# Centrifugal blower for fan filter units

## Who needs it and why
Builders of fan filter units and air cleaners need a ready-to-fit blower that pushes room air through a fine filter. They want one unit to bolt in, wire up and control.

## Goals
- At least 800 m³/h in free air, and 400 Pa when throttled.
- No more than 200 W from 230 V, 50/60 Hz.
- No more than 75 dB(A) at full speed.
- Speed set by the host's low-voltage signal, isolated from the mains, with speed pulses sent back.
- 40,000 hours without greasing.
- Motor hum must not pass freely into the host's sheet metal.
- A worn motor can be changed without scrapping the housing.

## Fit
- At most 280 mm long in the outlet's direction, 220 mm wide and 250 mm high, leads excepted.
- At most 2.6 kg.
- Outlet plugs into a 150 mm round duct (EN 1506).
- Carried only at the outlet, by four M4 screws at 110 mm across by 138 mm high, centred on the duct.
- The host leaves 70 mm free on both sides and guards openings against fingers.

## Environment
- Room air from -25 to 50 °C, upstream of the filter.
- Motor and electronics to IP44, protection class I.
- Dust is vacuumed off, and outer faces are wiped with dilute alcohol.

## Business
- 50,000 a year.
- A middle-priced product: cost counts, but not ahead of life and noise.
- We are a fan maker with the usual shop and suppliers: sheet metal, presses, machining, welding, plastics and rubber, castings, motor winding, electronics assembly, plating, painting and catalogue parts.

The designer's answer:

## What 400 Pa in a small box asks for

The wheel has to make 400 Pa inside a housing 250 mm high. A backward-curved wheel gives roughly ½ρu², so it needs a tip speed of √(400 / 0.6) = 26 m/s. At 2,600 rpm that is a 190 mm wheel, and a scroll in proportion would stand about 290 mm high. A 146 mm wheel would have to run at 3,400 rpm, with 1.7 times the centrifugal load on its blades.

A forward-curved wheel gives about twice the pressure at the same tip speed. At 146 mm and 2,600 rpm the tips move at π × 0.146 × 43.3 = 19.9 m/s, and ρu² is 475 Pa. I take this wheel and accept its lower efficiency.

## Two inlets, with the motor inside the wheel

800 m³/h is 0.222 m³/s. Through one 130 mm throat it would enter at 16.7 m/s. Two throats halve that, before anything stands in them, so the wheel draws from both ends.

The motor and its electronics are 108 mm long. Beside the wheel they would push the 199 mm width far past 220 mm and close one inlet. An external-rotor motor fits inside instead: the steel cup that carries the magnets also carries the wheel.

The electronics still stand in the far throat. One board with enough area would be about 91 mm across, and its cover would block nearly 60% of the throat. Two 72 mm boards, stacked 20 mm apart, fit a cover 81 mm across, which blocks (40.3 / 65)² = 38%.

## Wheel and scroll

The wheel is 144 mm long with 55 blades a side on a central disc. Its ends run 4 mm from the bell mouths, which limits backflow. It is glass-filled PP moulded over a steel hub ring. The ring is pressed onto the cup with 0.08 mm interference, so steel grips steel and no plastic fit can creep loose.

The scroll's front wall comes within about 9 mm of the blades. The passage then opens to 19 mm under the wheel's end rings, 31 mm behind them and 51 mm above. The tongue has a 4.5 mm nose and rises from the middle to both sides, so a blade passes it gradually. That is the main measure against tone.

## A housing that opens

The scroll has about 0.15 m² of wall. In 0.8 mm steel it would weigh some 0.5 kg more than in 2.5 mm glass-filled PP, and take the blower to 2.8 kg. At 50,000 a year I expect two injection-moulded shells to pay for their tools.

The seam steps up to the middle of the spigot so that both halves draw. It crosses the inlets 19 mm above the axis, where a round opening would undercut the lower shell, so the opening has flats there. A lip 2.5 mm high locates and seals the seam without a gasket.

Four stainless spring clips hold the shells, each with an estimated 17 N. Even with 500 Pa inside, the air lifts the upper shell with only 500 Pa × 0.036 m² = 18 N. If the blower's whole weight of 23 N hung on the clips as well, 41 N would still be under their 68 N.

The flange carries 23 N at a lever of about 110 mm, or 2.5 Nm. Over the 138 mm screw pitch that is 9 N a screw. Steel U-nuts on the flange's edge take the M4 threads.

## Hanging the motor on rubber

The motor hangs on the far bracket, where three deep beams cross from rim to rim. The near bracket carries no motor. Its arms and hub only tie the bell mouth across.

Six EPDM mounts grip three feet of the motor bracket in pairs. Each screw seats its washer on a metal post, so the rubber's squeeze is fixed at 0.8 mm whatever the screw's torque. I estimate that the motor rocks at about 20 Hz, under half of the 43 Hz running speed. The beams stand 1 mm from the cover as a travel stop.

Both brackets sit in grooves in the shells, each wedged by six crush ribs. The motor bracket's lower key is 28 mm wide at its tip against 14 mm, so the motor cannot go in at the wrong side.

## Motor and drive

The design torque of 0.49 Nm at 272 rad/s is 133 W at the shaft. With 170 W input, 37 W is left for losses. Four ferrite segments give twelve poles round a nine-tooth stack, with a 0.7 mm air gap. Cooling air enters by the 2 mm slot at the cup's rim and leaves through eight vents.

BMC is pressed round the wound core. It seals the winding and forms the bearing carrier, flange and board posts in one piece. Two shielded 608 bearings sit in bored seats. A spring preloads them with 7.7 N/mm × 3 mm = 23 N.

The mains board makes the DC link and a 15 V supply. The drive board holds the controller, the power module and the isolated speed signals. Apart from the power module and the thermal fuse, the boards' electronic parts aren't in the model yet. The module gives its heat through a pad to the die-cast aluminium cover, which stands in the inlet air.

The controller limits stall, current and module temperature. Should it fail itself, the winding could overheat and start a fire, so a one-shot thermal fuse in the live feed breaks the mains unaided. It hangs under the mains board and dips into a pocket in the overmould, 1.5 mm from the winding. There it lies across two neighbouring coils of different phases. Current in a star always takes at least two of the three phases, so at least one of these coils heats.

I estimate that the fuse takes up the winding's heat twice as readily as its leads lose it to the board. With both coils hot and the board at 90 °C, a 152 °C fuse then opens with the winding at 152 + (152 − 90) / 2 = 183 °C. The PBT insulators melt at about 225 °C. With one coil hot and the other still at 90 °C, the sum is 152 + 2 × (152 − 90) = 276 °C, so one fuse across two coils isn't enough. A short circuit heats faster than the thermal fuse can follow, and is left to a 3.15 A fuse among the mains board's parts.

An O-ring squeezed by 25%, a glued bearing cap and two cable glands close the electronics. The earth core reaches the stack by a pin and the cover by a link.

## How the pieces are made

- **Shells, brackets, wheel, insulators, bearing cap:** injection moulding. The shells need slides for spigot and flange. The brackets' webs lie along the axis, so their moulds simply open and shut.
- **Cup and hub ring:** DC01 sheet, the cup deep-drawn, the ring blanked and flanged, both zinc plated. Only the cup's wheel seat is skimmed.
- **Stack:** stamped 0.5 mm sheet, interlocked in the die.
- **Shaft:** turned, hardened and ground.
- **Cover:** die casting, with cored holes drilled and tapped.
- **Mounts:** rubber moulding without undercuts.
- **Clips, bush, spring and label:** clips stamped from hard strip, the bush cold-headed and reamed, the spring coiled, the label die-cut.
- **Electrical parts:** magnets pressed, fired and ground; coils needle-wound; pins cut from wire; boards etched, populated and soldered.
- **Bought:** bearings, power module, thermal pad, thermal fuse, O-ring, glands, U-nuts, washers, spacers, retaining ring and screws.

## Order of assembly

1. Insulate the stack, press in the winding's pins, wind it, press in the earth pin and overmould it. Press in the bearings.
2. Weld the bush into the cup, then press in the shaft, glue in the magnets, press on the wheel and balance.
3. Fit spring, rotor, retaining ring and bearing cap.
4. Solder the thermal fuse under the mains board and bed it in heat paste in its pocket. Stack and solder the boards, plug in the earth link and close the cover.
5. Screw the motor to its bracket through the rubber.
6. Lower this unit and the inlet bracket into the lower shell. Close the upper shell, push on clips and nuts, and label.

## Check against the brief

| Target | Verdict |
|---|---|
| 280 × 220 × 250 mm | Met: 249 × 199 × 226 mm |
| 2.6 kg | Met: 2.3 kg calculated |
| 150 mm duct | Met: spigot 148.8 mm at the mouth, 149.4 mm where the root blend begins |
| M4 screws at 110 × 138 mm | Met: holes 55 and 69 mm either side of the duct's centre |
| Motor can be changed | Met: once the blower is off the host, four clips free the upper shell, and the motor lifts out with its bracket |
| 800 m³/h, 400 Pa, 75 dB(A) | To be tested |
| 200 W | To be tested; rated 170 W |
| Speed signal and pulses | To be tested, with the whole drive at mains voltage |
| 40,000 hours | To be tested |
| Hum into the host | To be tested |
| -25 to 50 °C, IP44, class I | To be tested; PP's toughness in the cold needs watching, and a tougher grade if it cracks |
| Cleaning | A nozzle has 48 mm between the near hub's hollow sides and the throat; dust removal from the blades and wiping with alcohol to be tested |
| Middle price | Not costed; quotes for tools and parts are needed |

Weak spots, all still open:
- The far inlet draws less air than the near one. If the flow test falls short, the electronics cover must shrink.
- Soft mounts let the wheel's near end sag by an estimated 1.5 mm. The motor also passes its resonance near 1,200 rpm, so the host should not dwell there. The buyer has yet to be asked whether it can skip that speed; if not, the controller must.
- The travel stop is reached at about 3 g, and a hard drop can still bring the wheel against the scroll. Packing that holds the wheel has to be designed before release.
- The thermal fuse's 183 °C is an estimate for slow heating with both its coils hot. With only one hot, or with a fault that heats fast but doesn't blow the 3.15 A fuse, the winding gets hotter before the feed breaks. Two thermal fuses in series, each wholly over a coil of a different phase, must replace the single one; they aren't in the model yet. The blower is not to be released until tests with a failed controller and a held rotor show that it can't start a fire.

design.py (build123d, millimetres) builds the pieces and their assembly, and ends with product, the parts list, where each made piece names the folder of its shop programs. Its other words: bodies: what moves as one, the first standing still; joins: how the copies of a body hold; joints: a tree, each at 0 in the pose drawn; after: joints that move first; flexible: thin and springy; order: each copy with the way it comes from, and how far; show: about six seconds of the product at work; stands: false if it is held, hung or bolted down; mounted: what a wall, door or bench holds; part_of: the larger machine; in_place: wound, tied or threaded where it sits; yearly: how many are made in a year; spec: the ratings, loads, sizes and flows of such a product; harnesses: wires and cables with their ends, holds and runs, cut to length. Part 1 of 2:

FILE: design.py
"""Double-inlet centrifugal blower, 146 mm forward-curved wheel on an EC external-rotor motor."""
from functools import cache
from math import copysign, cos, radians, sin, tan

from build123d import *


# Shells: origin on the wheel's axis, which runs along y; the outlet points to -x
AXIS_Z, WALL, FAR = 97, 2.5, 200
DRAFT = 0.6
LEAN = tan(radians(DRAFT))
HALF = 82  # half the scroll's width at the seam
OUTLET_Z, SEAM_Z, REAR_Z = 45, 19, 4
SEAM = [(-FAR, OUTLET_Z), (-97.5, OUTLET_Z), (-88, SEAM_Z), (92, SEAM_Z), (97.5, REAR_Z), (FAR, REAR_Z)]
LAP, LAP_WALL, LAP_PLAY = 2.5, 1.1, 0.15
FRONT_R, KEEL_X, REAR_X, CORNER = 93, 8, 109, 10
FRONT_ARCS = [(FRONT_R, -73), (50, -16), (85, 23)]  # radius and turn, from the keel up to the tongue
RAMP_X, RAMP, NOSE_R = -105.5, 30, 2  # the outlet's floor rises from the flange to the tongue's round nose
# Rows of the upper shell: station (x as far as the axis, then degrees past the top), reach from the level of the rear seam, shoulder radius
HOOD = [(-107.5, 116.5, 80), (-71, 117.8, 70), (-35, 122, 59), (0, 125, 50), (22, 123.5, 40), (45, 118, 27), (68, 112, 15), (90, REAR_X, CORNER), (98, REAR_X + 0.3, CORNER)]
SPIGOT_D, BORE_D, MOUTH_X = 148.8, 144.6, -140  # takes a 150 mm round duct, EN 1506
FLANGE_X, FLANGE_T, POCKET = -110, 5.7, 2.8
FLANGE_EDGE = [(47, -85), (48, -77), (62, -77), (62.5, -79), (84.3, -57), (85, 0), (84.3, 57), (62.5, 79), (62, 77), (48, 77)]
HOLE_Y, HOLE_Z = 55, 69
NUT_W, NUT_T, NUT_SINK, NUT_GAP, NUT_REACH = 12, 0.7, 1, 4.1, 8
GUSSET_PLAN = [(-106, 69.5), (-88.5, 66), (-52, 67)]  # it turns outward where the hood necks into the flange
GUSSET_TOP = [(-107, 116.5), (-103.5, 116.5), (-88.5, 108.8), (-54, 94.5)]
SKIRT_Y, ARCH_AT, ARCH_R = 66.5, (-92.5, -25.5), 15.5
CATCH = [(-87.2, 3), (-86.7, -25), (-85.4, -25), (-84.8, -19), (-82, -19), (-82, 3)]
CATCH_W, CATCH_PITCH = 14, 41
INLET_R, INLET_FLAT, BOSS_Y, BOSS_W = 74, 70.8, 87.5, 6.5
SHUT_OFF = tan(radians(3))  # the lean of edges at which steel shuts on steel
KEY_Z, KEY_W = 81.5, 10
MOTOR_KEY_W = 24  # the far lower key is wider, so that the motor goes in one way only
RIM_Y, RIM_T, RIM_W, RIM_PLAY, RIM_CRUSH = 83.4, 3.8, 4.3, 0.2, 0.08
CLIP_X, CLIP_Y, CLIP_W, CLIP_H = 82.5, 93, 7.6, 10
CLIP_T, CLIP_R, CLIP_BEND, CLIP_LEG, CLIP_FLARE, CLIP_LIP = 0.4, 2, 100, 3.5, 50, 1.5
CLIP_FREE = 6  # degrees that each leg is bent further than it sits: spread 0.6, it clamps with 17 N
LUG = [(80, 4.33), (87, 4.33), (89.3, 4.72), (89.6, 4.72), (CLIP_Y - 0.3, 3.6)]  # neck, barb and 20 degree lead-in
LABEL_FROM, LABEL_ARC, LABEL_W, LABEL_Y, LABEL_T = 202, 24, 64, -36, 0.2

# Brackets, wheel and motor: z along the axis, from the middle of the wheel outward
THROAT_R, THROAT_Z = 65, 76
HUB_BACK, HUB_TOP, HUB_TIP, ARM_HALF, WEB = 76, 96.5, 27, 4.6, 1.8
HUB_WALL = [(HUB_BACK, 17, 6), (90, 15, 4.9), (HUB_TOP, 14.8, 4.7)]  # z, reach of the hollow sides, half the width of a corner
SADDLE_END, SADDLE_BACK, EYE_R = 32.5, 88, 7.6
SADDLE, FENCE, CROWN_R = [(5.9, HUB_BACK), (4.8, 96), (0, 101)], [(5.6, HUB_BACK), (5.4, 96.6), (0, 102.5)], 3.4  # half outlines, rounded at the crown
ARMS = {54: 13, 174: 27, 294: 13}  # where each arm leaves the hub, and how far it sweeps
WEB_BACK = [(0, HUB_BACK), (28.5, HUB_BACK), (37, 83), (50, 87), (58, 84), (THROAT_R + 0.5, THROAT_Z + 0.2), (INLET_R - 5, RIM_Y), (INLET_R + 1, RIM_Y)]
BLADES, WHEEL_R, WHEEL_HALF, BLADE_IN, BLADE_FOOT, DISC = 55, 73, 72, 62, 48, 2.6
BLADE_ROOT, BLADE_TIP = 2.2, 0.9  # tapered for the draw
END_RING_W, END_RING_H = 2.2, 4
RING_T, RING_R, RING_BORE, RING_END, RING_TIGHT = 1, 45, 72, -14, 0.08
RING_HOLE, RING_HOLE_AT, RING_HOLE_ANGLES = 2.5, 42.2, range(30, 360, 60)  # the wheel is moulded through them
CUP_R, CUP_T, CUP_TOP, CUP_RIM, CUP_FLAT, CUP_CONE = 36.5, 2, 41, -21, 12, 15
CUP_SEAT = [(RING_BORE - 0.1, 35), (RING_BORE - 0.1, -1), (RING_BORE + RING_TIGHT, -2), (RING_BORE + RING_TIGHT, RING_END)]  # diameter and z, as far as the shoulder
VENTS, VENT_AT, VENT_L, VENT_W = 8, 21.5, 12.5, (5.5, 11)
SHAFT_D, JOURNAL_D, SHAFT_SEAT, SHAFT_STEP, SHAFT_END, GROOVE_D, GROOVE_W = 8, 7.99, 8.03, 31, -30, 6, 0.75
BUSH_D, BUSH_NECK, BUSH_FOOT, SLEEVE_D, END_FLOAT = 18, 15, 35.5, 9.7, 0.5
SPRING_D, SPRING_WIRE = 12.3, 1.2
MAGNETS, MAGNET_ARC, MAGNET_IN, MAGNET_OUT, MAGNET_L = 4, 88, 58.4, 68.9, 38
TEETH, STACK_R, STACK_BORE, STACK_L, STACK_Z = 9, 28.5, 19.4, 36, 1
YOKE, SHOE, TOOTH, SLOT_MOUTH, NEEDLE_LANE, LINER, HEAD, GUARD_H = 13, 26, 3, 2.4, 2, 1.2, 4, 3
PIN_D, PIN_L, PIN_AT, PIN_ANGLES, SOCKET_W, SOCKET_H, SOCKET_DEPTH = 1.2, 38, 26.5, (40, 80, 120), 3.4, 6, 3.8
PIN_HOLE, SOCKET_HOLE = 1.1, 1.17  # square, in the stack and in the insulator: four flats grip the round pin, and what they displace goes into the corners
STAR_L, STAR_ANGLE, EARTH_L, EARTH_AT, EARTH_ANGLE = 5.2, 160, 26, 27, 240
SOCKET_TOP = STACK_L / 2 + LINER + SOCKET_H
PIN_FOOT = STACK_Z - SOCKET_TOP + SOCKET_DEPTH
PIN_END = PIN_FOOT - PIN_L
BEARING_D, BEARING_W, SEAT_D, FRONT_SEAT = 22, 7, 21.97, 20.5  # 608 to ISO 15 in seats bored 0.03 under
BASE_Z, BASE_T, BASE_R, STATOR_TOP, NOSE_Z = 27, 4, 43.5, FRONT_SEAT + BEARING_W, 31.5
SEAL_R, SEAL_CORD, SEAL_DEPTH = 40, 2, 1.5
BOARD_Z, BOARD_D, BOARD_T, BOARD_SCREW_AT, BOARD_ANGLES = 34, 72, 1.6, 31, (43, 120, 222)
SPACER_D, SPACER_BORE, SPACER_L = 7, 3.6, 20
DRIVE_Z, EARTH_END = BOARD_Z + BOARD_T + SPACER_L, -BOARD_Z - BOARD_T - 2.8
DRIVE_CUT = [(45, 16), (14, 16), (12, -9), (-16, -9), (-16, -45), (45, -45)]  # clears the capacitors, mains lead and earth link
LINK_AT, LINK_L, PIN_PASS = [(4.5, y) for y in (19, 25, 31)], 26, 2  # DC link, ground and 15 V from board to board
FUSE_D, FUSE_L, FUSE_WIRE, FUSE_PITCH, FUSE_AT, FUSE_ANGLE, FUSE_FLOOR = 4, 10, 1, 18, 20.5, 200, 23.7  # across two coils, 1.5 from the winding
FUSE_Z = FUSE_FLOOR + FUSE_D / 2 + 0.2  # bedded in heat paste
CAP_D, CAP_T, CAP_SINK, CAP_TOP = 30, 2, 1.5, BOARD_Z - 0.6
MODULE, MODULE_AT, PAD, PAD_SQUEEZE, WELL = (29, 12, 3.3), (-4, 4), (31, 16, 2), 0.5, (26, 11)
PAD_Z = DRIVE_Z + BOARD_T + MODULE[2]
COVER_IN, COVER_T, COVER_TOP = 38, 2.3, 67.5  # 4.6 over the capacitors' vents
EAR_AT, EAR_T, EAR_BOSS, EAR_ANGLES = 47, 3, 11.5, (45, 150, 225, 300)  # uneven as a key
STUD_AT, STUD_Z, TAB_AT, LUG_T = (4, -14.5), 52, (14.5, -28.5), 0.8  # the cover's earth screw and the board's earth tab
GLAND_AT, GLAND_ANGLES, GLAND_D, GLAND_L, MAINS_PITCH, LEAD_D, LEAD_END = 27, (270, 170), 12, 8, 7, 5.7, 160  # mains and control
GLAND_Z = COVER_TOP - COVER_T + GLAND_L
MOUNT_AT, MOUNT_ANGLES, MOUNT_D, MOUNT_NECK, MOUNT_LIP, MOUNT_SQUEEZE, POST_D = 30, (100, 220, 340), 15, 11, 5, 0.8, 8
STOP_Z, FOOT_Z, FOOT_T, BEAM_T, BEAM_TOP, POCKET_R = COVER_TOP + 1, COVER_TOP + MOUNT_LIP, 4, 3, 98, 11.5
POST_TOP = FOOT_Z + FOOT_T + MOUNT_LIP
BEAM_BACK = [(0, STOP_Z), (53, STOP_Z), (56, FOOT_Z), (59, THROAT_Z + 0.2), *WEB_BACK[-3:]]
SCREW_D, BOARD_SCREW_L, COVER_SCREW_L, PILOT, CLEAR = 3.5, 32, 13, 3, 4
BOLT_D, BOLT_L, WASHER_T, WAVE_T = 4, 10, 1.5, 0.5
BURR = 0.1  # trimmed edges and gate marks of inserts
UP = (Align.CENTER, Align.CENTER, Align.MIN)


def polar(r, angle):
    return r * cos(radians(angle)), r * sin(radians(angle))


def ring_of(r, angles, z=0):
    return [(*polar(r, a), z) for a in angles]


def from_behind(angles):
    return [180 - a for a in angles]


def both_sides(half):
    return half + [(-u, v) for u, v in half[::-1]]


def turned(*points, rounds=()):
    """A body of revolution about z; rounds are (corner, radius)."""
    with BuildPart() as body:
        with BuildSketch(Plane.XZ) as section:
            Polygon(*points, align=None)
            for corner, radius in rounds:
                fillet(section.vertices().sort_by_distance(points[corner])[0], radius)
        revolve(axis=Axis.Z)
    return body.part


def pilot_hole(depth):
    return Solid.make_cone(PILOT / 2 + 0.05, PILOT / 2 - 0.05, depth)


def prism(plane, points, half=FAR):
    with BuildPart() as body:
        with BuildSketch(plane):
            Polygon(*points, align=None)
        extrude(amount=half, both=True)
    return body.part


def wedge(plane, middle, thick, z, reach):
    """A plate that is thickest at height z and drafted up and down from there."""
    thin = thick / 2 - reach * LEAN
    return prism(plane, [(middle + w, h) for w, h in both_sides([(thin, z - reach), (thick / 2, z), (thin, z + reach)])])


# ---------------------------------------------------------------- housing
def below_seam(lift=0):
    return prism(Plane.XZ, [(-FAR, -FAR), (FAR, -FAR)] + [(x + 0.7 * lift, z + lift) for x, z in SEAM[::-1]])


@cache
def hood(inset):
    """The upper scroll, whose shoulders grow into the round outlet."""
    rows = Edge.make_spline([Vector(row) for row in HOOD], parameters=[row[0] for row in HOOD])
    with BuildPart() as body:
        for n in range(25):
            station, reach, shoulder = rows @ (n / 24)
            dx, dz = polar(1, 90 - max(station, DRAFT))
            side = [(s, HALF - inset - LEAN * (REAR_Z + s * dz - SEAM_Z)) for s in (2.4 * n - inset, reach - inset)]
            with BuildSketch(Plane((min(station, 0) * (1 - inset / 100), 0, REAR_Z), (dx, 0, dz), (dz, 0, -dx))) as section:
                Polygon(*[(s, -w) for s, w in side], *side[::-1], align=None)
                fillet(section.vertices().group_by(Axis.X)[-1], shoulder - inset)
        loft()
    return body.part


@cache
def trough(inset):
    """The lower scroll, whose front wall closes on the wheel, turns over the tongue and falls to the outlet."""
    right, keel = REAR_X - inset, (KEEL_X, inset - AXIS_Z)
    with BuildPart() as body:
        with BuildSketch(Plane.XZ):
            with BuildLine():
                rear, start = JernArc(keel, (1, 0), right - KEEL_X, 90), (keel, (-1, 0))
                for radius, turn in FRONT_ARCS:
                    front = JernArc(*start, radius + copysign(inset, turn), turn)
                    start = front @ 1, front % 1
                top = PolarLine(front @ 1, 40, direction=front % 1) @ 1
                Polyline(rear @ 1, (right, top.Y), top)
            make_face()
        extrude(amount=HALF + 1, both=True)
        add(prism(Plane.YZ, both_sides([(HALF - inset + LEAN * (z - SEAM_Z), z) for z in (-FAR, FAR)])), mode=Mode.INTERSECT)
        fillet([e for e in body.edges() if abs(e.center().Y) > 1 and e.center().Z < OUTLET_Z], CORNER - inset)
        with BuildSketch(Plane((RAMP_X, 0, OUTLET_Z), (0, 0, 1), (1, 0, 0))):
            Circle(BORE_D / 2 + WALL - inset)
        extrude(amount=40, dir=Vector(1, 0, 0).rotate(Axis.Y, -RAMP))
        split(bisect_by=Plane.XY.offset(OUTLET_Z + 1), keep=Keep.BOTTOM)
        floor = body.faces().filter_by(GeomType.EXTRUSION)
        fillet([e for e in floor.edges() if e.center().X > RAMP_X + 1 and e.center().Z < OUTLET_Z], NOSE_R + inset)
    return body.part


def duct(diameter, start, end):
    return Solid.make_cylinder(diameter / 2, end - start, Plane((start, 0, OUTLET_Z), (0, 1, 0), (1, 0, 0)))


def inlet_outline(grow):
    """Round, with two flats below the seam so that the lower shell draws."""
    x, top = INLET_FLAT + grow, INLET_R + grow
    low = x - 2 * SEAM_Z * SHUT_OFF
    with BuildSketch() as outline:
        with BuildLine():
            ThreePointArc((x, SEAM_Z), (0, top), (-x, SEAM_Z))
            Line((-x, SEAM_Z), (-low, -SEAM_Z))
            ThreePointArc((-low, -SEAM_Z), (0, -top), (low, -SEAM_Z))
            Line((low, -SEAM_Z), (x, SEAM_Z))
        make_face()
    return outline.sketch


def key_outline(grow, turn, width=KEY_W):
    tip, top = width / 2 + grow / 2, KEY_Z + grow
    with BuildSketch() as outline:
        Polygon((tip + 9, top - 12), (tip, top), (-tip, top), (-tip - 9, top - 12), align=None, rotation=turn)
        fillet(outline.vertices().sort_by_distance((0, 0))[-2:], 3)
    return outline.sketch


@cache
def rim(play, thick, lower_key):
    """A bracket's keyed rim, or with play its groove in the shells."""
    with BuildPart() as body:
        with BuildSketch(Plane.XY.offset(RIM_Y)):
            add([inlet_outline(RIM_W + play), key_outline(RIM_W + play, 0), key_outline(RIM_W + play, 180, lower_key)])
            with Locations((0, FAR / 2 - KEY_Z - RIM_W)):  # it stands on the tip of its lower key
                Rectangle(FAR, FAR, mode=Mode.INTERSECT)
        extrude(amount=RIM_T, both=True)
        add(wedge(Plane.ZY, RIM_Y, thick, SEAM_Z, 110), mode=Mode.INTERSECT)
    return body.part


@cache
def inlets():
    """Both openings with their grooves."""
    with BuildPart() as body:
        with BuildSketch(Plane.XZ):
            add(inlet_outline(0))
        extrude(amount=FAR, both=True)
        for turn, key in ((0, KEY_W), (180, MOTOR_KEY_W)):
            add(Rot(90, turn, 0) * rim(RIM_PLAY, RIM_T + RIM_PLAY / 2, key))
    return body.part


@cache
def inlet_boss(lower_key):
    """One side's boss with its key pockets, clip lugs and guard ribs."""
    with BuildPart() as body:
        for outline in (inlet_outline, lambda g: key_outline(g, 0), lambda g: key_outline(g, 180, lower_key)):
            for y, grow in ((77, BOSS_W + 4), (BOSS_Y + 0.5, BOSS_W)):
                with BuildSketch(Plane.XZ.offset(y)):
                    add(outline(grow))
            loft()
        add(wedge(Plane.YZ, 0, 2 * BOSS_Y, SEAM_Z, 120), mode=Mode.INTERSECT)
        fillet([e for e in body.edges() if e.center().Y < 2 - BOSS_Y and Vector(e.center().X, e.center().Z).length > INLET_FLAT], 1.5)
        guard = [(68, 3), (76, 11.3), (HALF - 1, 11), (CLIP_Y - 2.5, 9), (CLIP_Y - 0.5, 6.5), (CLIP_Y, 0)]
        for x in (-CLIP_X, CLIP_X):
            add(prism(Plane.YZ.offset(x), [(-y, SEAM_Z + z) for y, z in LUG] + [(-y, SEAM_Z - z) for y, z in LUG[::-1]], 5))
            for dx in (-5.5, 5.5):
                shape = prism(Plane.YZ, [(-y, SEAM_Z + z) for y, z in guard] + [(-y, SEAM_Z - z) for y, z in guard[-2::-1]])
                add(shape & wedge(Plane.XZ, x + dx, 2.4, SEAM_Z, 15))
    return body.part


def side_features():
    return inlet_boss(KEY_W) + inlet_boss(MOTOR_KEY_W).mirror(Plane.XZ)


@cache
def outlet():
    """Flange and spigot."""
    face = Plane((FLANGE_X, 0, OUTLET_Z), (0, 1, 0), (1, 0, 0))
    with BuildPart() as body:
        with BuildSketch(face) as plate:
            Polygon(*both_sides(FLANGE_EDGE), align=None)
        extrude(amount=FLANGE_T + 1)
        add(wedge(Plane.XZ, FLANGE_X, 2 * FLANGE_T, OUTLET_Z, 100), mode=Mode.INTERSECT)
        with BuildSketch(face):  # pockets between rim, collar and nut seats
            offset(plate.sketch_local, -2, kind=Kind.INTERSECTION)
            Circle(SPIGOT_D / 2 + 2, mode=Mode.SUBTRACT)
            with GridLocations(2 * HOLE_Y, 0, 2, 1):
                Rectangle(19, FAR, mode=Mode.SUBTRACT)
            with GridLocations(0, 40, 1, 3):
                Rectangle(FAR, 3, mode=Mode.SUBTRACT)
            Rectangle(36, FAR, mode=Mode.SUBTRACT)
        extrude(amount=POCKET, mode=Mode.SUBTRACT)
        with Locations(face), GridLocations(2 * HOLE_Y, 2 * HOLE_Z, 2, 2):
            Box(NUT_W + 1, 2 * NUT_REACH + 1, 2 * NUT_SINK, mode=Mode.SUBTRACT)
            Cylinder(2.5, 4 * FLANGE_T, mode=Mode.SUBTRACT)
        length = FLANGE_X - MOUTH_X
        with Locations(face.offset(-length)):
            Cone(SPIGOT_D / 2, SPIGOT_D / 2 + length * LEAN, length, align=UP)
        with Locations(face):  # the blend at the spigot's root
            root = SPIGOT_D / 2 + 0.2
            add(turned((0, -3), (root, -3), (root + 0.1, -0.1), (root + 1.7, 0.1), (0, 0.1), rounds=[(2, 1.5)]))
    return body.part


def seam_rib(low, high):
    """The bead along the step in the seam."""
    zone = Solid.make_box(30, 2 * HALF + 3, FAR, Plane((FLANGE_X + 4, -HALF - 1.5, 0)))
    return (below_seam(high) & zone) - below_seam(low)


def lap_zone(out, lift):
    """The scroll's inside up to the seam, grown into the wall and lifted; it stops short of the inlets."""
    with BuildPart() as body:
        with BuildSketch() as plan:
            x, y = REAR_X - WALL + out, HALF - WALL + out
            Polygon((FLANGE_X + 8 - out, -y), (x, -y), (x, y), (FLANGE_X + 8 - out, y), align=None)
            fillet(plan.vertices().group_by(Axis.X)[-1], CORNER - WALL + out)
            if out:
                Rectangle(2 * (INLET_FLAT + BOSS_W + 1 - out), FAR, mode=Mode.SUBTRACT)
        extrude(amount=OUTLET_Z + 10)
        add(below_seam(lift), mode=Mode.INTERSECT)
    return body.part


def gussets():
    """A hollow-edged rib behind each upper corner of the flange."""
    with BuildPart() as body:
        for z, half in ((75, 1.2), (120, 0.7)):
            with BuildSketch(Plane.XY.offset(z)):
                Polygon(*[(x, y - half) for x, y in GUSSET_PLAN], *[(x, y + half) for x, y in GUSSET_PLAN[::-1]], align=None)
        loft(ruled=True)
        with BuildSketch(Plane.XZ):
            with BuildLine():
                start, *edge = GUSSET_TOP
                ThreePointArc(*edge)
                Polyline(edge[0], start, (start[0], 78), (edge[-1][0], 78), edge[-1])
            make_face()
        extrude(amount=HALF, both=True, mode=Mode.INTERSECT)
        mirror(about=Plane.XZ)
    return body.part


@cache
def make_upper_shell():
    with BuildPart() as shell:
        add([hood(0), side_features(), outlet(), seam_rib(-1, 2.5)])
        add(gussets())
        for hollow in (below_seam(), duct(BORE_D, -FAR, FLANGE_X + 7), inlets(), hood(WALL), lap_zone(LAP_WALL + LAP_PLAY, LAP + 0.3)):
            add(hollow, mode=Mode.SUBTRACT)
    return shell.part


def skirts():
    """An arched web each side fills the hollow under the tongue; between them hangs a row of catches."""
    with BuildPart() as body:
        for y in (-SKIRT_Y, SKIRT_Y):
            add(wedge(Plane.YZ, y, 2.2, SEAM_Z, 40))
        with BuildSketch(Plane.XZ), Locations(ARCH_AT):
            Rectangle(27, 52, align=(Align.CENTER, Align.MIN))
            Circle(ARCH_R, mode=Mode.SUBTRACT)
        extrude(amount=HALF, both=True, mode=Mode.INTERSECT)
        with GridLocations(0, CATCH_PITCH, 1, 3):
            add(prism(Plane.XZ, CATCH) & wedge(Plane.YZ, 0, CATCH_W, SEAM_Z, 50))
    return body.part


@cache
def make_lower_shell():
    with BuildPart() as lip:
        add(lap_zone(LAP_WALL, LAP))
        add([below_seam(), lap_zone(0, 2 * LAP), Pos(-5, 0, 0) * lap_zone(0, 2 * LAP)], mode=Mode.SUBTRACT)
    with BuildPart() as shell:
        add([trough(0), side_features(), outlet(), seam_rib(-3, 1), skirts()])
        add(below_seam(), mode=Mode.INTERSECT)
        for hollow in (trough(WALL), duct(BORE_D, -FAR, RAMP_X), inlets()):
            add(hollow, mode=Mode.SUBTRACT)
        add(lip.part)
    return shell.part


def make_spring_clip():
    """As it sits, sprung open by CLIP_FREE; its back stands on x = 0 and its legs point to +x."""
    middle = CLIP_R + CLIP_T / 2
    with BuildPart() as clip:
        with BuildLine() as path:
            back = Line((-CLIP_T / 2, 0), (-CLIP_T / 2, CLIP_H / 2 - CLIP_R))
            bend = JernArc(back @ 1, back % 1, middle, -CLIP_BEND)
            leg = PolarLine(bend @ 1, CLIP_LEG, 90 - CLIP_BEND)
            flare = JernArc(leg @ 1, leg % 1, middle, CLIP_FLARE)
            PolarLine(flare @ 1, CLIP_LIP, 90 - CLIP_BEND + CLIP_FLARE)
        with BuildSketch(Plane.XZ), Locations((-CLIP_T / 2, 0)):
            Rectangle(CLIP_T, CLIP_W)
        sweep(path=path.wire())
        mirror(about=Plane.XZ)
    return clip.part


def make_flange_nut():
    with BuildPart() as nut:
        with BuildSketch(Plane.XZ) as section:
            Polygon((-7, -NUT_T), (NUT_REACH + NUT_T, -NUT_T), (NUT_REACH + NUT_T, NUT_GAP + NUT_T), (-4.5, NUT_GAP + NUT_T),
                    (-4.5, NUT_GAP), (NUT_REACH, NUT_GAP - 0.2), (NUT_REACH, 0), (-7, 0), align=None)
            fillet(section.vertices().group_by(Axis.X)[-1], 1)
        extrude(amount=NUT_W / 2, both=True)
        with Locations((0, 0, NUT_GAP)):
            Cylinder(2.8, 4, align=UP)
        Hole(2)
    return nut.part


def make_rating_label():
    """Blank; its axis is that of the scroll's first arc."""
    with BuildPart() as label:
        with BuildSketch(Plane.XZ), Locations((FRONT_R + LABEL_T / 2, 0)):
            Rectangle(LABEL_T, LABEL_W)
        revolve(axis=Axis.Z, revolution_arc=LABEL_ARC)
    return label.part


# ---------------------------------------------------------------- brackets
def hub_body(rows, inset=0):
    """Three corners and hollow sides, through rows like those of HUB_WALL."""
    with BuildPart() as body:
        for z, waist, half in rows:
            tip = HUB_TIP - inset - abs(z - rows[0][0]) * LEAN
            corner = lambda side, angle: Vector(tip, side * (half - inset)).rotate(Axis.Z, angle)
            with BuildSketch(Plane.XY.offset(z)):
                with BuildLine():
                    for a in ARMS:
                        Line(corner(-1, a), corner(1, a))
                        ThreePointArc(corner(1, a), polar(waist - inset, a + 60), corner(-1, a + 120))
                make_face()
        loft(ruled=True)
    return body.part


def hub_room(inset, top):
    """The hub's hollow back"""
    return hub_body([*HUB_WALL[:-1], (top, *HUB_WALL[-1][1:])], inset)


def saddle_room(half, past=0):
    """The slot between an arm's webs behind its saddle"""
    side = [(HUB_TIP + 0.6, HUB_BACK - 1), (SADDLE_END + past + 1.5, HUB_BACK - 1), (SADDLE_END + past + 0.3, SADDLE_BACK), (HUB_TIP + 0.8, SADDLE_BACK)]
    return prism(Plane.XZ, side) & wedge(Plane.YZ, 0, 2 * half, HUB_BACK - 1, 20)


def arch(half, start, end):
    """A round-topped bridge across an arm, from start to end along it."""
    with BuildPart() as body:
        with BuildSketch(Plane.YZ) as outline:
            Polygon(*half, *[(-u, z) for u, z in half[-2::-1]], align=None)
            fillet(outline.vertices().sort_by(Axis.Y)[-1], CROWN_R)
        extrude(amount=FAR)
        add(wedge(Plane.XZ, (start + end) / 2, end - start, HUB_BACK, 40), mode=Mode.INTERSECT)
    return body.part


def web(side, swept):
    """One of an arm's two webs, leaving the hub along x."""
    start, end = (HUB_TIP - 1, side * (ARM_HALF - WEB / 2 - 0.2)), polar(INLET_R + 1, swept + 2 + 6.3 * side)
    with BuildPart() as body:
        with BuildLine() as path:
            TangentArc(start, end, tangent=polar(1, 4 * side - 4))
        with BuildSketch(Plane(start, polar(1, 4 * side + 86), path.line % 0)), Locations((0, THROAT_Z)):
            Trapezoid(WEB + 0.4, HUB_TOP - THROAT_Z, 90 - DRAFT, align=(Align.CENTER, Align.MIN))
        sweep()
    return body.part


def inlet_ring(webs, lower_key):
    """Bell mouth and rim round a bracket's webs."""
    with BuildPart() as ribs:  # crush ribs wedge the rim in its groove, midway between the ends of the motor's beams
        with BuildSketch():
            add(inlet_outline(RIM_W - 0.3) - inlet_outline(0.3))
            with PolarLocations(INLET_R, 6, MOUNT_ANGLES[0]):
                Rectangle(12, 1.5, mode=Mode.INTERSECT)
        extrude(amount=FAR)
        add(wedge(Plane.ZY, RIM_Y, RIM_T + RIM_PLAY / 2 + RIM_CRUSH, SEAM_Z, 110), mode=Mode.INTERSECT)
    with BuildPart() as ring:
        add(webs)
        with BuildSketch(Plane.XZ):  # bell mouth
            with BuildLine():
                mouth = JernArc((THROAT_R, THROAT_Z), polar(1, 88), 11, -85)
                back = JernArc((THROAT_R + 2, THROAT_Z), polar(1, 88), 9, -48)
                Polyline(mouth @ 1, ((mouth @ 1).X, (back @ 1).Y), back @ 1)
                Line(mouth @ 0, back @ 0)
            make_face()
        revolve(axis=Axis.Z)
        extrude(inlet_outline(-RIM_PLAY), FAR, mode=Mode.INTERSECT)
        add(rim(0, RIM_T, lower_key) - turned((0, THROAT_Z), (THROAT_R - 3, THROAT_Z), (INLET_R - 1, BOSS_Y), (0, BOSS_Y)))
        add(ribs.part)
    return ring.part


@cache
def make_inlet_bracket():
    plate, (_, waist, half) = HUB_TOP - 1.2, HUB_WALL[-1]
    room = turned(*WEB_BACK, (INLET_R + 1, BOSS_Y - 1), (INLET_R - 4, 91), (61, 93), (60, 95), (35, HUB_TOP - 0.7), (0, HUB_TOP - 0.7))
    with BuildPart() as arms:
        for a, swept in ARMS.items():
            with Locations(Rot(0, 0, a)):
                add([web(side, swept) & Rot(0, 0, 180) * room for side in (-1, 1)])
    with BuildPart() as bracket:
        add([inlet_ring(arms.part, KEY_W), hub_body(HUB_WALL)])
        add([hub_room(WEB, plate - 2.2), hub_body([(HUB_TOP, waist, half), (plate, waist - 0.1, half - 0.1)], 1.5)], mode=Mode.SUBTRACT)
        with PolarLocations(0, 3, min(ARMS)):  # a fence before each saddle
            add(arch(SADDLE, HUB_TIP - 1.2, SADDLE_END) & turned(*WEB_BACK, (FAR, FAR), (0, FAR)))
            add(arch(FENCE, HUB_TIP - 1.6, HUB_TIP + 0.2))
            add(saddle_room(2.9), mode=Mode.SUBTRACT)
        with Locations(*ring_of((HUB_TIP + SADDLE_END) / 2, ARMS, SADDLE_BACK)):  # cores the saddles
            add(pilot_hole(plate - SADDLE_BACK), mode=Mode.SUBTRACT)
        with BuildSketch(Plane.XY.offset(plate)):  # paired ribs round the eye, and a pointer
            with PolarLocations(10.6, 3, min(ARMS) + 60), GridLocations(0, 6, 1, 2):
                Rectangle(8, 1)
            with PolarLocations(19, 1, min(ARMS) + 120):
                Rectangle(14, 1)
        extrude(amount=0.7)
        add(turned((EYE_R - 2, plate), (EYE_R, plate), (EYE_R - 0.2, HUB_TOP + 0.5), (EYE_R - 1.8, HUB_TOP + 0.5)))
        with Locations((*polar(11, min(ARMS) + 120), plate)):
            Cone(2.2, 2, 1.2, align=UP)
            Cone(0.9, 0.7, 2.5, align=UP)
    return bracket.part


def make_motor_bracket():
    """Three deep beams cross from rim to rim and frame a pocket for each mount; their edges stop the motor before the wheel strikes.
    The motor rocks on its mounts at about 20 Hz, under half its rated speed."""
    across = (POCKET_R * 3 + BEAM_T / 2) * 2 * tan(radians(30))
    with BuildPart() as beams:
        with PolarLocations(0, 3, MOUNT_ANGLES[0]):
            add(wedge(Plane.XZ, POCKET_R - MOUNT_AT / 2, BEAM_T, FOOT_Z, 40))
            add(wedge(Plane.XZ, MOUNT_AT + POCKET_R, BEAM_T, FOOT_Z, 14) & Solid.make_box(FAR, across, FAR, Plane((0, -across / 2, 0))))
        with BuildSketch(Plane.XY.offset(FOOT_Z)), PolarLocations(MOUNT_AT, 3, MOUNT_ANGLES[0]):
            RegularPolygon(POCKET_R, 3, major_radius=False, rotation=180)
            Circle(MOUNT_NECK / 2, mode=Mode.SUBTRACT)
        extrude(amount=FOOT_T)
        add(turned(*BEAM_BACK, (INLET_R + 1, BOSS_Y + 1), (THROAT_R - 3, BEAM_TOP), (0, BEAM_TOP)), mode=Mode.INTERSECT)
    return inlet_ring(beams.part, MOTOR_KEY_W)


def make_rubber_mount():  # 40 Shore A, flared clear of its post; a pair grips each foot, squeezed as far as the post lets the washer go
    bore, neck, out, lip = POST_D / 2, MOUNT_NECK / 2, MOUNT_D / 2, MOUNT_LIP + MOUNT_SQUEEZE
    return turned((bore, 0.2 - FOOT_T / 2), (neck, 0.2 - FOOT_T / 2), (neck, 0), (out, 0), (out, lip), (neck, lip), (bore, 0), rounds=[(4, 0.5)])


# ---------------------------------------------------------------- wheel and rotor
@cache
def make_hub_ring(burr=0):
    """Its collar points to the rear and seats on the cup's shoulder."""
    bore, top = RING_BORE / 2, RING_T / 2
    with BuildPart() as ring:
        add(turned((bore, top), (RING_R + burr, top), (RING_R + burr, -top), (bore + RING_T, -top), (bore + RING_T, RING_END), (bore, RING_END), rounds=[(0, 3 * RING_T), (3, 2 * RING_T)]))
        with Locations(*ring_of(RING_HOLE_AT, RING_HOLE_ANGLES)):
            Hole(RING_HOLE / 2)
    return ring.part


def blade():
    """Radial at its foot, curved forward at its tip."""
    with BuildPart() as body:
        for z, thick in ((0, BLADE_ROOT), (WHEEL_HALF, BLADE_TIP)):
            with BuildSketch(Plane.XY.offset(z)):
                with BuildLine():
                    feet = [Line((BLADE_FOOT - 1, v), (BLADE_IN, v)) for v in (-thick / 2, thick / 2)]
                    arcs = [JernArc(foot @ 1, (1, 0), 12.5 - (foot @ 1).Y, 72) for foot in feet]
                    Line(feet[0] @ 0, feet[1] @ 0)
                    Line(arcs[0] @ 1, arcs[1] @ 1)
                make_face()
        loft()
        ring = WHEEL_HALF - END_RING_H
        add(turned((BLADE_FOOT, 0), (WHEEL_R, 0), (WHEEL_R, ring), (WHEEL_R + 1, ring + 1), (WHEEL_R + 1, WHEEL_HALF), (BLADE_IN + 1, WHEEL_HALF),
                   (BLADE_IN + 0.2, 3.5), rounds=[(5, 3), (6, 13)]), mode=Mode.INTERSECT)
        mirror(about=Plane.XY)
    return body.part


@cache
def wheel_form():
    """The wheel, before the hub ring takes its room."""
    ring, hub = WHEEL_HALF - END_RING_H, RING_BORE / 2 + RING_T
    one = blade()
    with BuildPart() as wheel:
        add(turned((WHEEL_R, ring), (WHEEL_R + END_RING_W, ring + 0.2), (WHEEL_R + END_RING_W - 0.1, WHEEL_HALF), (WHEEL_R + 0.1, WHEEL_HALF)))
        mirror(about=Plane.XY)
        add(turned((hub + 3, 0), (hub + 3.2, -2), (RING_R + 1, -2), (RING_R + 2.5, -DISC / 2), (WHEEL_R + END_RING_W, -DISC / 2),
                   (WHEEL_R + END_RING_W, DISC / 2), (RING_R + 2.5, DISC / 2),
                   (RING_R + 1, 2), (hub + 3, 2), (hub + 2.6, 5.5), (hub - 0.1, 5.5), (hub - 0.2, -1), (hub + 1, -0.2)))
        with PolarLocations(0, BLADES):
            add(one)
        with Locations((0, 0, 3)), PolarLocations(hub + 0.2, 4, 45):  # left by the pins that centre the ring
            Cylinder(0.9, 3, align=UP, mode=Mode.SUBTRACT)
    return wheel.part


def make_wheel():
    with BuildPart() as wheel:
        add(wheel_form())
        add(make_hub_ring(BURR), mode=Mode.SUBTRACT)
    return wheel.part


def vent_corners(grow=0):
    return [(VENT_AT + u * (VENT_L / 2 + grow), v * (VENT_W[u > 0] / 2 + grow)) for u, v in ((-1, -1), (1, -1), (1, 1), (-1, 1))]


@cache
def cup_form(inset, low):
    """The cup's outside or inside, with a sunk rim for each vent."""
    r, top, slope = CUP_R - inset, CUP_TOP - inset, tan(radians(CUP_CONE))
    flat = CUP_FLAT - inset * slope / 2
    cone = Plane((VENT_AT, 0, CUP_TOP - (VENT_AT - CUP_FLAT) * slope), (1, 0, -slope), (slope, 0, 1))
    with BuildPart() as dimple:
        for height, grow in ((-1, 0.2), (0.2, 1.9)):
            with BuildSketch(cone.offset(height - inset)) as outline:
                Polygon(*[(u - VENT_AT, v) for u, v in vent_corners(grow + inset / 4)], align=None)
                fillet(outline.vertices(), 1.5 + grow)
        loft()
    with BuildPart() as form:
        add(turned((0, low), (r, low), (r, top - (r - flat) * slope), (flat, top), (0, top), rounds=[(2, 6.5 - inset)]))
        with PolarLocations(0, VENTS):
            add(dimple.part, mode=Mode.SUBTRACT)
    return form.part


def make_rotor_cup():
    with BuildPart() as cup:
        add(cup_form(0, CUP_RIM))
        add(cup_form(CUP_T, CUP_RIM - 1), mode=Mode.SUBTRACT)
        with BuildSketch() as holes:
            with PolarLocations(0, VENTS):
                Polygon(*vent_corners(), align=None)
            fillet(holes.vertices(), 1.5)
            Circle(BUSH_NECK / 2)
        extrude(amount=CUP_TOP, mode=Mode.SUBTRACT)
        add(turned(*[(d / 2, z) for d, z in CUP_SEAT], (RING_R, RING_END), (RING_R, CUP_TOP)), mode=Mode.SUBTRACT)
    return cup.part


def make_rotor_bush():
    """Its sleeve centres the spring, and lands on the front inner ring when the rotor is pushed back."""
    bore, neck, seat, stop = SHAFT_D / 2, BUSH_NECK / 2 - 0.05, CUP_TOP - CUP_T, STATOR_TOP + END_FLOAT
    return turned((bore, stop), (SLEEVE_D / 2, stop), (SLEEVE_D / 2, BUSH_FOOT), (BUSH_D / 2, BUSH_FOOT), (BUSH_D / 2, seat), (neck, seat), (neck, CUP_TOP), (bore, CUP_TOP),
                  rounds=[(2, 0.2), (3, 0.5), (6, 0.3)])


def make_shaft():
    with BuildPart() as shaft:
        with Locations((0, 0, SHAFT_END)):
            Cylinder(JOURNAL_D / 2, CUP_TOP - SHAFT_END, align=UP)
        with Locations((0, 0, SHAFT_STEP)):
            Cylinder(SHAFT_SEAT / 2, CUP_TOP - SHAFT_STEP, align=UP)
        ends = shaft.edges().sort_by(Axis.Z)
        chamfer([ends[0], ends[-1]], 0.5)
        with BuildSketch(Plane.XY.offset(-BASE_Z - 0.7)):  # groove to DIN 6799
            Circle(SHAFT_D)
            Circle(GROOVE_D / 2, mode=Mode.SUBTRACT)
        extrude(amount=GROOVE_W, mode=Mode.SUBTRACT)
    return shaft.part


def tube(bore, outside, length):
    with BuildPart() as body:
        Cylinder(outside / 2, length, align=UP)
        Hole(bore / 2)
    return body.part


def make_preload_spring():  # a coil spring, drawn as the room that it takes
    return tube(SPRING_D - 2 * SPRING_WIRE, SPRING_D, BUSH_FOOT - STATOR_TOP)


def make_magnet_segment(stock=0):  # oriented ferrite, three poles each
    with BuildPart() as magnet:
        with BuildSketch(Plane.XZ.rotated((0, 0, -MAGNET_ARC / 2))), Locations(((MAGNET_IN + MAGNET_OUT) / 4, 0)):
            Rectangle((MAGNET_OUT - MAGNET_IN) / 2 + 2 * stock, MAGNET_L)
        revolve(axis=Axis.Z, revolution_arc=MAGNET_ARC)
    return magnet.part


# ---------------------------------------------------------------- stator
def star(grow, shoes=False):
    """Yoke and teeth, grown by the thickness of their insulation."""
    with BuildSketch() as outline:
        RegularPolygon(YOKE + grow, TEETH, major_radius=False, rotation=180 / TEETH)
        with PolarLocations(SHOE, TEETH):
            Rectangle(SHOE - YOKE + 1, TOOTH + 2 * grow, align=(Align.MAX, Align.CENTER))
            if shoes:
                Rectangle(grow, 13 + 2 * grow, align=(Align.MAX, Align.CENTER))
    return outline.sketch


@cache
def make_stator_stack():
    with BuildPart() as stack:
        with BuildSketch():
            Circle(STACK_R)
            RegularPolygon(SHOE, TEETH, major_radius=False, rotation=180 / TEETH, mode=Mode.SUBTRACT)
            with PolarLocations(STACK_R, TEETH, 180 / TEETH):
                Rectangle(6, SLOT_MOUTH, mode=Mode.SUBTRACT)
            add(star(0))
            Circle(STACK_BORE / 2, mode=Mode.SUBTRACT)
            with Locations(polar(EARTH_AT, EARTH_ANGLE)):
                Rectangle(PIN_HOLE, PIN_HOLE, mode=Mode.SUBTRACT)
        extrude(amount=STACK_L / 2, both=True)
    return stack.part


def coil_guards(burr=0):
    """Flanges inside and outside each coil's head."""
    with BuildPart() as guards:
        for inner, width in ((YOKE, 8), (SHOE - LINER, 14)):
            with Locations((0, 0, STACK_L / 2 + LINER)), PolarLocations(inner, TEETH):
                Box(LINER + burr, width, GUARD_H, align=(Align.MIN, Align.CENTER, Align.MIN))
    return guards.part


def pin_sockets():
    with BuildPart() as sockets:
        with BuildSketch(Plane.XY.offset(SOCKET_H - SOCKET_TOP)) as feet, Locations(*[Rot(0, 0, a) * Pos(PIN_AT, 0) for a in (*PIN_ANGLES, STAR_ANGLE)]):
            Rectangle(SOCKET_W, SOCKET_W)
        extrude(amount=LINER)
        extrude(feet.sketch, SOCKET_H, dir=(0, 0, -1), taper=DRAFT)
    return sockets.part


@cache
def make_slot_insulator():
    """Lines half the length of the slots and covers one end of the stack."""
    end, slim = STACK_L / 2, STACK_L / 2 * LEAN
    with BuildPart() as insulator:
        for z, thick in ((0, LINER - slim), (end + LINER, LINER)):
            with BuildSketch(Plane.XY.offset(z)):
                add(star(thick, shoes=True))
                RegularPolygon(SHOE - LINER + thick, TEETH, major_radius=False, rotation=180 / TEETH, mode=Mode.INTERSECT)
        loft(ruled=True)
        for z, play in ((0, slim), (end, 0)):
            with BuildSketch(Plane.XY.offset(z)):
                add(star(play))
        loft(ruled=True, mode=Mode.SUBTRACT)
        Hole(YOKE - 0.5)
        add(coil_guards())
    return insulator.part


def make_terminal_insulator():
    """The rear insulator, with sockets outside the coils for the phase pins and the star point."""
    with BuildPart() as insulator:
        add([Rot(180, 0, 0) * make_slot_insulator(), pin_sockets()])
        with Locations(*ring_of(PIN_AT, (*PIN_ANGLES, STAR_ANGLE), -SOCKET_TOP)):
            Box(SOCKET_HOLE, SOCKET_HOLE, SOCKET_DEPTH, align=UP, mode=Mode.SUBTRACT)
    return insulator.part


@cache
def make_winding():
    """Nine tooth coils in star, with a lane for the needle between them; their ends are wrapped round the pins. Drawn as the room that the wire fills"""
    half, head, inner, outer, wrap = radians(180 / TEETH), STACK_L / 2 + LINER + HEAD, YOKE + LINER, SHOE - LINER, STAR_L - SOCKET_DEPTH
    lane = [(u, u * tan(half) - NEEDLE_LANE / 2 / cos(half)) for u in (inner + 1.5, outer - 2)]
    flank = [(inner, lane[0][1]), *lane, (outer, lane[1][1])]
    with BuildPart() as coil:
        add(prism(Plane.XY, [(u, -v) for u, v in flank] + flank[::-1], head))
        chamfer(coil.edges().filter_by(Plane.XY), 1.2)
        Box(FAR, TOOTH + 2 * LINER, STACK_L + 2 * LINER, mode=Mode.SUBTRACT)
    with BuildPart() as end:
        way = [(outer - 2.5, head - 1.5), (outer, head - 1.5), (outer, SOCKET_TOP), (PIN_AT, SOCKET_TOP), (PIN_AT, SOCKET_TOP + wrap), (outer - 0.5, SOCKET_TOP + wrap)]
        add(prism(Plane.XZ, [(u, -z) for u, z in way], 0.5))
        with Locations((PIN_AT, 0, -SOCKET_TOP - wrap)):
            Cylinder(PIN_D, wrap, align=UP)
            Hole(PIN_D / 2 + 0.02)
    with BuildPart() as winding:
        with PolarLocations(0, TEETH):
            add(coil.part)
        with Locations((0, 0, head - 2), (0, 0, -head)):  # the wires that cross from coil to coil
            add(tube(32, 36, 2))
        add([Rot(0, 0, a) * end.part for a in (*PIN_ANGLES, STAR_ANGLE)])
    return winding.part


def pin(length):
    with BuildPart() as wire:
        Cylinder(PIN_D / 2, length, align=UP)
    return wire.part


def make_terminal_pin():
    return pin(PIN_L)


def make_star_pin():
    return pin(STAR_L)


def make_earth_pin():
    return pin(EARTH_L)


def make_link_pin():
    return pin(LINK_L)


@cache
def wound_core():
    """Stack, insulators, winding and pins, as they stand in the mould."""
    with BuildPart() as core:
        extrude(star(LINER, shoes=True), STACK_L / 2 + LINER, both=True)
        Hole(YOKE - 0.5)
        add([coil_guards(BURR), Rot(180, 0, 0) * coil_guards(BURR)])
        add([make_stator_stack(), Pos(*polar(EARTH_AT, EARTH_ANGLE)) * Box(PIN_HOLE, PIN_HOLE, STACK_L), pin_sockets(), make_winding()])
        for places, length in ((ring_of(PIN_AT, PIN_ANGLES, PIN_END), PIN_L), (ring_of(PIN_AT, [STAR_ANGLE], PIN_FOOT - STAR_L), STAR_L),
                               (ring_of(EARTH_AT, [EARTH_ANGLE], EARTH_END), EARTH_L)):
            with Locations((0, 0, -STACK_Z)), Locations(*places):
                Cylinder(PIN_D / 2 + 0.02, length, align=UP)
    return Pos(0, 0, STACK_Z) * core.part


@cache
def stator_form():
    """The overmould as it leaves the mould, before the wound core takes its room."""
    back, front, step = -BASE_Z, BASE_T - BASE_Z, STACK_Z - STACK_L / 2 + 0.1
    ears, posts = ring_of(EAR_AT, from_behind(EAR_ANGLES), back), ring_of(BOARD_SCREW_AT, from_behind(BOARD_ANGLES), -BOARD_Z)
    fin = prism(Plane.XZ, [(14, STATOR_TOP), (26, STATOR_TOP), (25, NOSE_Z - 0.5), (14, NOSE_Z - 0.5)]) & wedge(Plane.YZ, 0, 2, STATOR_TOP, 10)
    sunk = BASE_Z - FUSE_FLOOR + 1
    pocket = wedge(Plane.XZ, FUSE_AT, FUSE_D + 0.6, back - 1, sunk) & wedge(Plane.YZ, 0, FUSE_PITCH + 2, back - 1, sunk)  # for the thermal fuse
    with BuildPart() as stator:
        add(turned((0, back), (COVER_IN - 4, back), (COVER_IN - 3.8, back - 3), (COVER_IN - 0.3, back - 3), (COVER_IN - 0.1, back),  # pilot for the cover
                   (SEAL_R - 1.2, back), (SEAL_R - 1.1, back + SEAL_DEPTH), (SEAL_R + 1.5, back + SEAL_DEPTH), (SEAL_R + 1.6, back),  # O-ring groove
                   (BASE_R, back), (BASE_R - 0.1, front), (STACK_R + 3, front), (STACK_R, step - 1.5), (STACK_R - 0.05, step), (STACK_R - 0.2, step),
                   (STACK_R - 0.6, STATOR_TOP), (15, STATOR_TOP), (14.8, NOSE_Z), (0, NOSE_Z),
                   rounds=[(11, 1.5), (15, 0.5)]))
        with PolarLocations(0, TEETH):
            add(fin)
        with BuildSketch(Plane.XY.offset(back)) as tabs:
            for a in from_behind(EAR_ANGLES):
                with Locations(polar(EAR_AT, a)):
                    Trapezoid(18, 10, 65, rotation=a - 90)
            fillet(tabs.vertices().filter_by(lambda v: Vector(v).length > EAR_AT), 3)
        extrude(amount=WALL)
        with Locations((0, 0, back)):
            add(tube(CAP_D - 2 * CAP_T - 0.4, CAP_D + 0.4, CAP_SINK), mode=Mode.SUBTRACT)
        with PolarLocations(0, 1, *from_behind([FUSE_ANGLE])):
            add(pocket, mode=Mode.SUBTRACT)
        with Locations(*ears):
            Cone(4.4, 4.2, EAR_BOSS, align=UP)
            Cone(PILOT / 2 - 0.05, PILOT / 2 + 0.06, EAR_BOSS, align=UP, mode=Mode.SUBTRACT)
        with Locations(*posts):
            Cone(3.7, 3.9, BOARD_Z - BASE_Z, align=UP)
            add(pilot_hole(BOARD_SCREW_L - SPACER_L - 2 * BOARD_T + 0.7), mode=Mode.SUBTRACT)
        cored = BEARING_D / 2 - 0.3
        add(turned((0, back), (cored + 0.7, back), (cored + 0.1, back + 0.8), (cored, back + BEARING_W), (8.3, back + BEARING_W), (7.9, FRONT_SEAT), (cored, FRONT_SEAT),
                   (cored + 0.1, FRONT_SEAT + BEARING_W), (cored + 0.6, FRONT_SEAT + BEARING_W + 1), (cored + 0.7, NOSE_Z), (0, NOSE_Z)), mode=Mode.SUBTRACT)
    return stator.part


def make_stator_overmould():
    with BuildPart() as stator:
        add(stator_form())
        add(wound_core(), mode=Mode.SUBTRACT)
        with Locations((0, 0, FRONT_SEAT), (0, 0, -BASE_Z - 1)):
            Cylinder(SEAT_D / 2, BEARING_W + 1, align=UP, mode=Mode.SUBTRACT)
    return stator.part


# ---------------------------------------------------------------- electronics
def board_blank():
    with BuildPart() as board:
        Cylinder(BOARD_D / 2, BOARD_T, align=UP)
        with Locations(*ring_of(BOARD_SCREW_AT, BOARD_ANGLES)):
            Hole(CLEAR / 2)
        with Locations(*LINK_AT):
            Hole(PIN_D / 2 + 0.15)
    return board.part


def make_mains_board():
    """Filter, rectifier, DC link and 15 V supply; the phase pins pass through it."""
    with BuildPart() as board:
        add(board_blank())
        with Locations(*ring_of(PIN_AT, from_behind(PIN_ANGLES))):
            Hole(PIN_PASS / 2)
        with Locations(*ring_of(EARTH_AT, from_behind([EARTH_ANGLE]))):
            Hole(PIN_D / 2 + 0.15)
        with Locations(polar(GLAND_AT, GLAND_ANGLES[0])), GridLocations(MAINS_PITCH, 0, 3, 1):
            Hole(0.75)
        with PolarLocations(FUSE_AT, 1, FUSE_ANGLE), GridLocations(0, FUSE_PITCH, 1, 2):
            Hole(FUSE_WIRE / 2 + 0.15)
    return board.part


def make_drive_board():
    """Controller and power stage, stacked over the mains board so that the cover leaves the inlet open."""
    with BuildPart() as board:
        add(board_blank())
        with BuildSketch() as cut:
            Polygon(*DRIVE_CUT, align=None)
            fillet(cut.vertices(), 2)
        extrude(amount=BOARD_T, mode=Mode.SUBTRACT)
        with Locations(*ring_of(PIN_AT, from_behind(PIN_ANGLES))):
            Hole(PIN_D / 2 + 0.15)
    return board.part


def make_bearing_cap():
    """Shuts the bearing bore, and insulates the shaft from the board."""
    r, rim, top = CAP_D / 2, BASE_Z - CAP_SINK, CAP_TOP
    return turned((r - CAP_T, rim), (r, rim), (r - 0.1, top), (0, top), (0, top - CAP_T), (r - CAP_T - 0.1, top - CAP_T), rounds=[(2, 2), (5, 0.5)])


def cover_well(inset):
    foot = PAD_Z + PAD[2] - PAD_SQUEEZE + inset
    with BuildPart() as well:
        with BuildSketch(Plane((*MODULE_AT, foot))):
            RectangleRounded(WELL[0] - 2 * inset, WELL[1] - 2 * inset, 4 - inset)
        extrude(amount=COVER_TOP - foot, taper=-2)
        fillet(well.edges().group_by(Axis.Z)[0], 0.8)
    return well.part

@cache
def cover_casting():
    """The drive's heat sink: it stands in the inlet's air, and a well reaches down to the power module."""
    out, floor = COVER_IN + COVER_T, COVER_TOP - COVER_T
    with BuildPart() as cover:
        add(turned((COVER_IN, BASE_Z), (BASE_R, BASE_Z), (BASE_R, BASE_Z + EAR_T), (out, BASE_Z + EAR_T), (out - 0.6, COVER_TOP), (0, COVER_TOP), (0, floor), (COVER_IN - 1.1, floor),
                   rounds=[(3, 1), (4, 1.5), (7, 1)]))
        with Locations((BASE_R - 1, 0, BASE_Z)):  # gate pad
            Box(2, 8, EAR_T, align=UP)
        add(cover_well(0))
        add(cover_well(COVER_T), mode=Mode.SUBTRACT)
        with Locations(*ring_of(EAR_AT, EAR_ANGLES, BASE_Z)):
            Cone(5.7, 5.5, EAR_T, align=UP)
            Cone(CLEAR / 2, CLEAR / 2 + 0.2, EAR_T, align=UP, mode=Mode.SUBTRACT)
        with Locations(*ring_of(MOUNT_AT, MOUNT_ANGLES, COVER_TOP)):
            Cone(POST_D / 2 + 0.3, POST_D / 2, POST_TOP - COVER_TOP, align=UP)
        with Locations((*STUD_AT, STUD_Z)):
            Cone(4.2, 4.8, floor - STUD_Z, align=UP)
            Cone(1.5, 1.2, 6, align=UP, mode=Mode.SUBTRACT)
        with Locations(*ring_of(MOUNT_AT, MOUNT_ANGLES, POST_TOP - 6)):
            Cone(1.2, 1.5, 6, align=UP, mode=Mode.SUBTRACT)
        ceiling = cover.faces().filter_by(Plane.XY).filter_by_position(Axis.Z, floor - 0.1, floor + 0.1)[0]
        fillet(ceiling.inner_wires().edges(), 0.8)
        with Locations(*ring_of(GLAND_AT, GLAND_ANGLES, floor)):
            Cone(8.3, 8, GLAND_L, align=UP)
            Cone(5.1, 4.7, GLAND_L, align=UP, mode=Mode.SUBTRACT)
    return cover.part


def make_electronics_cover():
    with BuildPart() as cover:
        add(cover_casting())
        with Locations((*STUD_AT, STUD_Z), *[Pos(p) * Rot(180, 0, 0) for p in ring_of(MOUNT_AT, MOUNT_ANGLES, POST_TOP)]):
            add(turned((0, 0), (BOLT_D / 2, 0), (BOLT_D / 2, BOLT_L), (1.65, BOLT_L), (1.65, BOLT_L + 2), (0, BOLT_L + 3)), mode=Mode.SUBTRACT)
        with Locations(*ring_of(GLAND_AT, GLAND_ANGLES, GLAND_Z)):  # M12 x 1.5, EN 60423
            Hole(GLAND_D / 2)
    return cover.part


# ---------------------------------------------------------------- standard parts
def make_retaining_ring():
    with BuildPart() as ring:
        add(tube(GROOVE_D, 12, 0.7))
        Box(12, 5.2, 2, align=(Align.MIN, Align.CENTER, Align.CENTER), mode=Mode.SUBTRACT)
    return ring.part


def make_screw(length):
    return turned((0, -length), (0.35, -length), (SCREW_D / 2, 2.8 - length), (SCREW_D / 2, 0), (3.3, 0), (3.3, 1.7), (2.2, 2.9), (0, 2.9))


def make_machine_screw():
    return turned((0, -BOLT_L), (1.55, -BOLT_L), (BOLT_D / 2, 0.5 - BOLT_L), (BOLT_D / 2, 0), (4, 0), (4, 1.4), (2.45, 3.1), (0, 3.1))


def make_thermal_fuse():
    """It lies along y, and its leads are bent to +x, up to the mains board."""
    with BuildPart() as fuse:
        with BuildLine() as path:
            run = Line((0, 0), (0, FUSE_PITCH / 2 - 1.5))
            bend = JernArc(run @ 1, run % 1, 1.5, -90)
            Line(bend @ 1, (BOARD_Z + BOARD_T - FUSE_Z, FUSE_PITCH / 2))
        with BuildSketch(Plane.XZ):
            Circle(FUSE_WIRE / 2)
        sweep(path=path.wire())
        mirror(about=Plane.XZ)
        Cylinder(FUSE_D / 2, FUSE_L, rotation=(90, 0, 0))
    return fuse.part


def make_cable_gland():
    with BuildPart() as gland:
        add(turned((0, -GLAND_L), (GLAND_D / 2, -GLAND_L), (GLAND_D / 2, 5.5), (8.35, 5.5), (8.35, 16), (6, 22), (0, 22)))
        with BuildSketch():
            RegularPolygon(7.5, 6, major_radius=False)
        extrude(amount=3.5)
        Hole(LEAD_D / 2)
    return gland.part


AXIS = Pos(0, 0, AXIS_Z)
NEAR, BACK = AXIS * Rot(90, 0, 0), AXIS * Rot(90, 180, 0)
NUTS = [(y, z) for z in (1, -1) for y in (-1, 1)]
CLIPS = [(x, y) for y in (-1, 1) for x in (-1, 1)]
